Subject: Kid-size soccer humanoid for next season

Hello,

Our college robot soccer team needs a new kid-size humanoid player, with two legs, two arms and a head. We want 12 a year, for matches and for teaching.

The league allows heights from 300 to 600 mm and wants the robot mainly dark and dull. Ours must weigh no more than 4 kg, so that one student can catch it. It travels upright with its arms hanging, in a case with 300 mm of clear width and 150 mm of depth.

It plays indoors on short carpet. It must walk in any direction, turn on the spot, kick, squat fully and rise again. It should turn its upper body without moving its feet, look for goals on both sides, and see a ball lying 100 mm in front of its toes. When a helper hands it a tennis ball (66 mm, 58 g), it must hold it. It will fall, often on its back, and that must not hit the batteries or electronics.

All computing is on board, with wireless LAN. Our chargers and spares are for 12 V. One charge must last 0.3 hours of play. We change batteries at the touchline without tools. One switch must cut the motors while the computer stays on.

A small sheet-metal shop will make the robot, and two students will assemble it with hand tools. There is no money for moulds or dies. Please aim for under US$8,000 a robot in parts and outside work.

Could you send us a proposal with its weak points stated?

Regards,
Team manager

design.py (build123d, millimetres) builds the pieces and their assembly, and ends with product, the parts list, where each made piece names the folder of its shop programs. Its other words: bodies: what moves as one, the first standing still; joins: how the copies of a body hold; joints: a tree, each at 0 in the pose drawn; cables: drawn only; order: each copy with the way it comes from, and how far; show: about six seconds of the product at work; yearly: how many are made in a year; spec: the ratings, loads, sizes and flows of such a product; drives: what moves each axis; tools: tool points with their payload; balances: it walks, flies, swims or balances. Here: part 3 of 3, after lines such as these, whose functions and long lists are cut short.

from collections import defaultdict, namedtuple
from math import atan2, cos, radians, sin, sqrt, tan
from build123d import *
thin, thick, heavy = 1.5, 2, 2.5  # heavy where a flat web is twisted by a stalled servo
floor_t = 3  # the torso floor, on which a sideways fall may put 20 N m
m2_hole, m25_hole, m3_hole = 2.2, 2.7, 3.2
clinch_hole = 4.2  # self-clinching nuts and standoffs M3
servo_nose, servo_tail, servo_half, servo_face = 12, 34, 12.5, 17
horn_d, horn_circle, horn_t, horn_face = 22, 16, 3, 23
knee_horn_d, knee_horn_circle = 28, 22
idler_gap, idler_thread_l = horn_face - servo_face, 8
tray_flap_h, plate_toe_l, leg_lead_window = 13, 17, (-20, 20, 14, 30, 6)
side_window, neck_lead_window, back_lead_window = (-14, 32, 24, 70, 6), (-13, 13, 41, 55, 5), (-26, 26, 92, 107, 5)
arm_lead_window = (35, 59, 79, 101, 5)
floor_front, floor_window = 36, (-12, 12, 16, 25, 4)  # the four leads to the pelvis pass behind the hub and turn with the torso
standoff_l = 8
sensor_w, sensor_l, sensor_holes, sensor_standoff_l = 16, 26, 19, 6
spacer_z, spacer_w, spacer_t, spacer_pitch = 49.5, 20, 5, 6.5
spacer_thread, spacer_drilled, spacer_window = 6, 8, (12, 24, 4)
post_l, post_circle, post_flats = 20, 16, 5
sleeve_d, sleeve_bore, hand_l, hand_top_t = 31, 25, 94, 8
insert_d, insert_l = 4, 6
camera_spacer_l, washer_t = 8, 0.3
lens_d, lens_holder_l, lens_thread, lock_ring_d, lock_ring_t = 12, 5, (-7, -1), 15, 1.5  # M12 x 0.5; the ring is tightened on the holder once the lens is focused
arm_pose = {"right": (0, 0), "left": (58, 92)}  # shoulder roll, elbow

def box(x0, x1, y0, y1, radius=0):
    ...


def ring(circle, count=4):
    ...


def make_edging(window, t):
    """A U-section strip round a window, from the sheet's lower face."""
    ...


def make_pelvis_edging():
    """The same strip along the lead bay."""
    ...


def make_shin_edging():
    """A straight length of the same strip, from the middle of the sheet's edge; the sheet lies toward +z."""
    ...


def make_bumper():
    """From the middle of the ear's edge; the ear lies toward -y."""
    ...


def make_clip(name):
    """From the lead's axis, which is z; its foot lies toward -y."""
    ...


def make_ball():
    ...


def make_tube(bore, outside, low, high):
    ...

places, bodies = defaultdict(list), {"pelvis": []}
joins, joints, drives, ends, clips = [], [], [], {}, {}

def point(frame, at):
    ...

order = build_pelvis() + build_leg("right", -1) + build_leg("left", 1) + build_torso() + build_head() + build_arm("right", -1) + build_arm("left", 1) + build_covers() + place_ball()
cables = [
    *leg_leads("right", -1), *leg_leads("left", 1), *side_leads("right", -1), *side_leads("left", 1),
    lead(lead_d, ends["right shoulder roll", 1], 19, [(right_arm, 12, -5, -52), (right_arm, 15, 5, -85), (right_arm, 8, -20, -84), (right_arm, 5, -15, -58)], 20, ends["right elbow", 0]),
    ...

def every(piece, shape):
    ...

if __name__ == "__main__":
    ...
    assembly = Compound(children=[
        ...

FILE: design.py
        *every("Standoff", make_tube(3, clinch_hole, 0, standoff_l)),  # Standoff
        *every("Short standoff", make_tube(3, clinch_hole, 0, sensor_standoff_l)),  # Short standoff
        *every("Insert", make_tube(3, insert_d, -insert_l, 0)),  # Insert
        *every("Camera spacer", make_tube(m2_hole, 4.5, 0, camera_spacer_l)),  # Camera spacer
        *every("Compass spacer", make_tube(m2_hole, 5, 0, washer_t)),  # Compass spacer
        *every("Tray edging", make_edging(box(*leg_lead_window), thick)),  # Tray edging
        *every("Pelvis edging", make_pelvis_edging()),  # Pelvis edging
        *every("Floor edging", make_edging(box(*floor_window), floor_t)),  # Floor edging
        *every("Back edging", make_edging(box(*arm_lead_window), thin)),  # Back edging
        *every("Deck edging", make_edging(box(*neck_lead_window), thick)),  # Deck edging
        *every("Shin edging", make_shin_edging()),  # Shin edging
        *every("Bumper", make_bumper()),  # Bumper
        *every("Lead clip", make_clip("Lead clip")),  # Lead clip
        *every("Harness clip", make_clip("Harness clip")),  # Harness clip
        *every("Ball", make_ball()),  # Ball
    ])


# ---------------------------------------------------------------- the product

def made(name, material, finish, **more):
    return {name: {"folder": name.lower().replace(" ", "_"), "material": material, "finish": finish, **more}}


def thread(d, at, z0, z1, male=False, pitch=None):
    return {"male": male, "d": d, "pitch": pitch or {2: 0.4, 2.5: 0.45, 3: 0.5}[d], "from": [*at, z0], "to": [*at, z1]}


def horn_threads(d, spots):
    return [thread(d, p, horn_face, horn_face - horn_t) for p in spots] + [thread(3, (0, 0), horn_face, horn_face - 8)]


black = "#1d1d20 anodised"
pieces = {}
for name in ("Foot bracket", "Inner coupling", "Outer coupling", "Shank", "Thigh plate", "Hip fork", "Pelvis tray", "Pelvis plate", "Torso floor", "Left side", "Right side", "Collar bar",
             "Shoulder deck", "Back plate", "Chest cage", "Battery holder", "Shoulder fork", "Arm plate A", "Arm plate B", "Elbow fork", "Neck bracket", "Camera plate"):
    pieces |= made(name, "aluminium 5052-H32", black)
pieces |= made("Foot plate", "aluminium 6061-T6", "aluminium")
pieces |= made("Arm spacer", "aluminium 6061-T6", black, threads=[thread(2.5, (k * spacer_pitch, 0), end * horn_face, end * (horn_face - spacer_thread)) for k in (-1, 0, 1) for end in (-1, 1)])
pieces |= made("Hip idler disc", "aluminium 6061-T6", black) | made("Knee idler disc", "aluminium 6061-T6", "aluminium")
pieces |= made("Idler bush", "phosphor bronze", "bronze") | made("Idler pin", "stainless steel 303", "stainless steel") | made("Idler sleeve", "stainless steel 303", "stainless steel")
pieces |= made("Thrust washer", "acetal (POM)", "black plastic") | made("Hip thrust washer", "acetal (POM)", "black plastic")
pieces |= made("Thrust shim", "stainless steel 304", "stainless steel") | made("Hip thrust shim", "stainless steel 304", "stainless steel")
pieces |= made("Hand", "PA12", "#1a1a1c plastic") | made("Battery pad", "foam", "dark grey foam") | made("Edge pad", "foam", "dark grey foam") | made("Motor board", "FR4", "#16181a plastic")

standard_servo = "bus servo DX-117, 12 V 1.2 A, 2.83 N m, gears 193:1, potentiometer, RS-485"
knee_servo = "bus servo RX-64, 12 to 18 V 1.2 A, 6.3 N m at 15 V, gears 200:1, potentiometer, RS-485"
main_computer, usb_camera = "Pico-ITX computer 500 MHz, 5 V 7 W, with heat sink", "USB board camera 5 V, 320 x 240, M12 holder"
idler_thread = [thread(3, (0, 0), -servo_face, idler_thread_l - servo_face)]
stainless = {"material": "stainless steel 304", "finish": "stainless steel"}
housing = {"material": "PA6", "finish": "#d8d4c4 plastic"}

families = {"Limb": ("JST VH, 4 pins at 3.96 mm, 10 A", 1.5), "Sensor": ("JST PH, 4 pins at 2 mm, 2 A", 0.2), "Supply": ("Molex Micro-Fit, 2 pins at 3 mm, 5 A", 0.5),
            "Serial": ("JST ZH, 3 pins at 1.5 mm, 1 A", 0.1), "Stop": ("JST ZH, 2 pins at 1.5 mm, 1 A", 0.1), "Main": ("JST XH, 2 pins at 2.5 mm, 3 A", 0.2)}  # with grams
for name, (family, grams) in families.items():
    pieces |= {f"{name} plug": {"bought": f"keyed crimp plug {family}", "grams": grams, **housing}, f"{name} socket": {"bought": f"keyed board header {family}", "grams": grams, **housing}}
switch = {"material": "PA6", "grams": 5, "threads": [thread(6, (0, 0), 0, 7, True, 0.75)]}
pieces |= {
    "Servo case": {"bought": standard_servo, "material": "PA6-GF30", "finish": "#18181a plastic", "grams": 62, "threads": idler_thread},
    "Servo horn": {"bought": standard_servo, "material": "aluminium 6061-T6", "finish": black, "grams": 5, "threads": horn_threads(2, ring(horn_circle))},
    "Knee servo case": {"bought": knee_servo, "material": "PA6-GF30", "finish": "#242427 plastic", "grams": 118, "threads": idler_thread},
    "Knee servo horn": {"bought": knee_servo, "material": "aluminium 6061-T6", "finish": black, "grams": 7, "threads": horn_threads(2.5, ring(knee_horn_circle, 8))},
    "Plug": {"bought": "keyed crimp plug Molex 5264, 4 pins at 2.5 mm, 3 A", "grams": 0.4, **housing},
    "Tap plug": {"bought": "keyed crimp plug Molex 5264, 4 pins at 2.5 mm, 3 A, with tails and splice sleeve", "material": "PA6", "finish": "black plastic", "grams": 0.9},
    "Camera plug": {"bought": "keyed crimp plug Molex PicoBlade, 5 pins at 1.25 mm, 1 A", "grams": 0.1, **housing},
    "Computer": {"bought": main_computer, "material": "FR4", "finish": "#1f5a35 plastic", "grams": 85},
    "Heat sink": {"bought": main_computer, "material": "aluminium 6063-T6", "finish": black, "grams": 48},
    "Wireless adapter": {"bought": "USB wireless LAN stick 5 V", "material": "ABS", "finish": "black plastic", "grams": 6},
    "Board socket": {"bought": "keyed board header Molex 5267, 4 pins, 3 A", "grams": 0.4, **housing},
    "Battery socket": {"bought": "XT30 board connector, 15 A, 30 A peak", "material": "PA6", "finish": "#d8a820 plastic", "grams": 1},
    "Pack socket": {"bought": "XT30 panel socket with screw flange, 15 A, 30 A peak", "material": "PA6", "finish": "#d8a820 plastic", "grams": 1.5},
    "Battery plug": {"bought": "XT30 cable plug, 15 A, 30 A peak", "material": "PA6", "finish": "#d8a820 plastic", "grams": 1},
    "Pitch gyro": {"bought": "rate gyro module 5 V", "material": "FR4", "finish": "#1f5a35 plastic", "grams": 3},
    "Roll gyro": {"bought": "rate gyro module 5 V", "material": "FR4", "finish": "#1f5a35 plastic", "grams": 3},
    "Tilt sensor": {"bought": "two-axis tilt sensor module 5 V", "material": "FR4", "finish": "#8a2020 plastic", "grams": 3},
    "Camera": {"bought": usb_camera, "material": "FR4", "finish": "#15181a plastic", "grams": 5, "threads": [thread(lens_d, (0, 0), -lens_holder_l, 0, pitch=0.5)]},
    "Camera lens": {"bought": "board lens M12 x 0.5, 70 degrees", "material": "ABS", "finish": "#28344a plastic", "grams": 4, "threads": [thread(lens_d, (0, 0), *lens_thread, True, 0.5)]},
    "Lens lock ring": {"bought": "knurled lock ring M12 x 0.5 for board lenses", "material": "aluminium 6061-T6", "finish": black, "grams": 0.3, "threads": [thread(lens_d, (0, 0), -lock_ring_t, 0, pitch=0.5)]},
    "Compass": {"bought": "compass module 5 V, I2C", "material": "FR4", "finish": "#7fae84 plastic", "grams": 3},
    "Battery": {"bought": "lithium-polymer battery pack 3S 12 V 1800 mAh 20C, at most 70 x 34 x 31 mm, with protection (short circuit, low voltage) and its own thermistor", "material": "PP", "finish": "#30343c plastic", "grams": 152},
    "Main switch": {"bought": "toggle switch 30 V 3 A, M6 x 0.75 bush", "finish": "#3a2226 plastic", **switch},
    "Stop switch": {"bought": "toggle switch 30 V 3 A, M6 x 0.75 bush, red lever", "finish": "red plastic", **switch},
    "Switch cap": {"bought": "soft push-on cap for a toggle's lever", "material": "TPE", "finish": "#5a1c26 plastic", "grams": 0.3},
    "Bearing inner ring": {"bought": "BEARING 685"},
    "Bearing outer ring": {"bought": "BEARING 685"},
    "Idler screw": {"bought": "flanged button screw ISO 7380-2 M3 x 16, nylon patch", "grams": 1, "threads": [thread(3, (0, 0), 0, -16, True)], **stainless},
    "Forearm standoff": {"bought": "hexagon standoff M3 x 20, male and female", "material": "brass C360", "finish": "brass", "grams": 3.6,
                         "threads": [thread(3, (0, 0), 0, -insert_l, True), thread(3, (0, 0), post_l, post_l - 7)]},
    "Horn screw": {"bought": "ISO4762 M2x5", "finish": "stainless steel"},
    "Waist horn screw": {"bought": "ISO4762 M2x6", "finish": "stainless steel"},
    "Knee horn screw": {"bought": "ISO4762 M2.5x5", "finish": "stainless steel"},
    "Centre screw": {"bought": "ISO4762 M3x6", "finish": "stainless steel"},
    "Bearing screw": {"bought": "flanged button screw ISO 7380-2 M3 x 12, nylon patch", "grams": 0.8, "threads": [thread(3, (0, 0), 0, -12, True)], **stainless},
    "Compass screw": {"bought": "ISO4762 M2x6", "finish": "stainless steel"},
    "Camera screw": {"bought": "ISO4762 M2x14", "finish": "stainless steel"},
    "Case screw": {"bought": "ISO7380 M2.5x8", "finish": "stainless steel"},
    "Spacer screw": {"bought": "ISO7380 M2.5x6", "finish": "stainless steel"},
    "Frame screw": {"bought": "ISO7380 M3x6", "finish": "stainless steel"},
    "Chin screw": {"bought": "ISO7380 M3x6", "finish": "blackened steel"},
    "Floor screw": {"bought": "ISO7380 M3x8", "finish": "stainless steel"},
    "Sole screw": {"bought": "ISO10642 M3x6", "finish": "stainless steel"},
    "Thumb screw": {"bought": "knurled thumb screw DIN 464 M3 x 6", "material": "stainless steel 304", "finish": "stainless steel", "grams": 3.5, "threads": [thread(3, (0, 0), 0, -6, True)]},
    "Tab nut": {"bought": "ISO4032 M2.5", "finish": "stainless steel"},
    "Module nut": {"bought": "ISO4032 M2", "finish": "stainless steel"},
    "Switch nut": {"bought": "ISO4035 M6x0.75"},
    "Clinch nut": {"bought": "CLINCH M3"},
    "Standoff": {"bought": "STANDOFF M3x8"},  # self-clinching, like the short one; without the flush hexagon head
    "Short standoff": {"bought": "STANDOFF M3x6"},
    "Insert": {"bought": "INSERT M3x6"},
    "Camera spacer": {"bought": "nylon spacer 4.5 x 2.2 x 8", "material": "PA6", "finish": "black plastic", "grams": 0.1},
    "Compass spacer": {"bought": "NYLON M2"},
    **{f"{window} edging": {"bought": "self-adhesive grommet strip, cut to length", "material": "rubber", "finish": "black rubber", "grams": 0.3} for window in ("Tray", "Pelvis", "Floor", "Back", "Deck", "Shin")},
    "Bumper": {"bought": "clip-on edge bumper with steel core, 70 Shore A, for 2 mm sheet, cut to length", "material": "rubber EPDM", "finish": "black rubber", "grams": 9},
    "Lead clip": {"bought": "self-adhesive cable clip 3 mm", "material": "PA6", "finish": "white plastic", "grams": 0.1},
    "Harness clip": {"bought": "self-adhesive cable clip 4 mm", "material": "PA6", "finish": "black plastic", "grams": 0.1},
    "Ball": {"bought": "tennis ball 66 mm", "material": "rubber", "finish": "#f08a30 felt", "grams": 58, "prop": True},
}


def leg(hand, yaw=0, roll=0, pitch=0, knee=0, toes=0):
    """The ankle keeps the sole level, but for toes."""
    angles = {"hip yaw": yaw, "hip roll": roll, "hip pitch": pitch, "knee": knee, "ankle pitch": knee - pitch + toes, "ankle roll": -roll}
    return {f"{hand} {joint}": angle for joint, angle in angles.items()}


def arms(right, left):
    """Shoulder pitch, shoulder roll and elbow of each, from the hanging arm."""
    return {f"{hand} {joint}": angle - posed for hand, angles in (("right", right), ("left", left))
            for joint, angle, posed in zip(("shoulder pitch", "shoulder roll", "elbow"), angles, (0, *arm_pose[hand]))}


def look(waist, pan, tilt):
    return {"waist": waist, "neck pan": pan, "neck tilt": tilt}


show = [{"move": move, "seconds": seconds} for seconds, move in (
    (0.5, look(0, 55, 25) | {"left elbow": -60}),
    (0.4, look(0, 40, 55) | {"ball.slide": joints[-1]["range"]["slide"][1]}),
    (0.7, look(-20, -70, 0) | arms((0, 15, 10), (0, 15, 10))),
    (0.45, look(10, 0, 10) | arms((-25, 15, 10), (35, 15, 20)) | leg("right", 15, 6, 32, 58)),
    (0.35, look(0, 30, 25) | arms((0, 15, 10), (0, 15, 10)) | leg("right")),
    (0.4, look(-10, 60, 40) | arms((35, 15, 20), (-25, 15, 10)) | leg("left", 10, 6, 28, 58)),
    (0.35, look(0, 45, 55) | arms((0, 15, 10), (0, 15, 10)) | leg("left")),
    (0.6, look(15, 30, 55) | arms((-30, 45, 30), (40, 40, 30)) | leg("left", 0, 14, -8, 45, -10)),
    (0.2, leg("left", 0, 14, 15, 17)),
    (0.2, look(-10, 40, 40) | arms((20, 45, 30), (-10, 40, 30)) | leg("left", 0, 14, 36, 8, 10) | {"ball.turn": 19}),
    (0.6, look(0, 10, 20) | arms((0, 25, 10), (0, 25, 10)) | leg("left", 0, 4, 15, 25) | {"ball.turn": 30}),
    (0.7, look(0, 0, -15) | arms((135, 30, 35), (135, 30, 35)) | leg("left")),
    (0.45, look(0, 0, -5) | arms((40, 25, 15), (40, 25, 15))),
    (0.25, look(0, 0, 0) | arms((0, 10, 5), (0, 10, 5))),
)]

product = {
    "name": "Robo-Erectus Junior soccer humanoid",
    "yearly": 12,
    "pieces": pieces,
    "bodies": bodies,
    "joins": joins,
    "joints": joints,
    "drives": drives,
    "balances": True,
    "tools": [{"on": f"Hand-{k}", "at": point(place, (0, 0, -hand_l)), "payload_kg": 0.06} for k, place in enumerate(places["Hand"], 1)],  # clubs with no grip; the load is the ball, pinched by an arm
    "cables": cables,
    "order": order,
    "show": show,
    "spec": {"size": [None, None, 520], "grams": 3700, "volts": 12, "run_hours": 0.3},
}
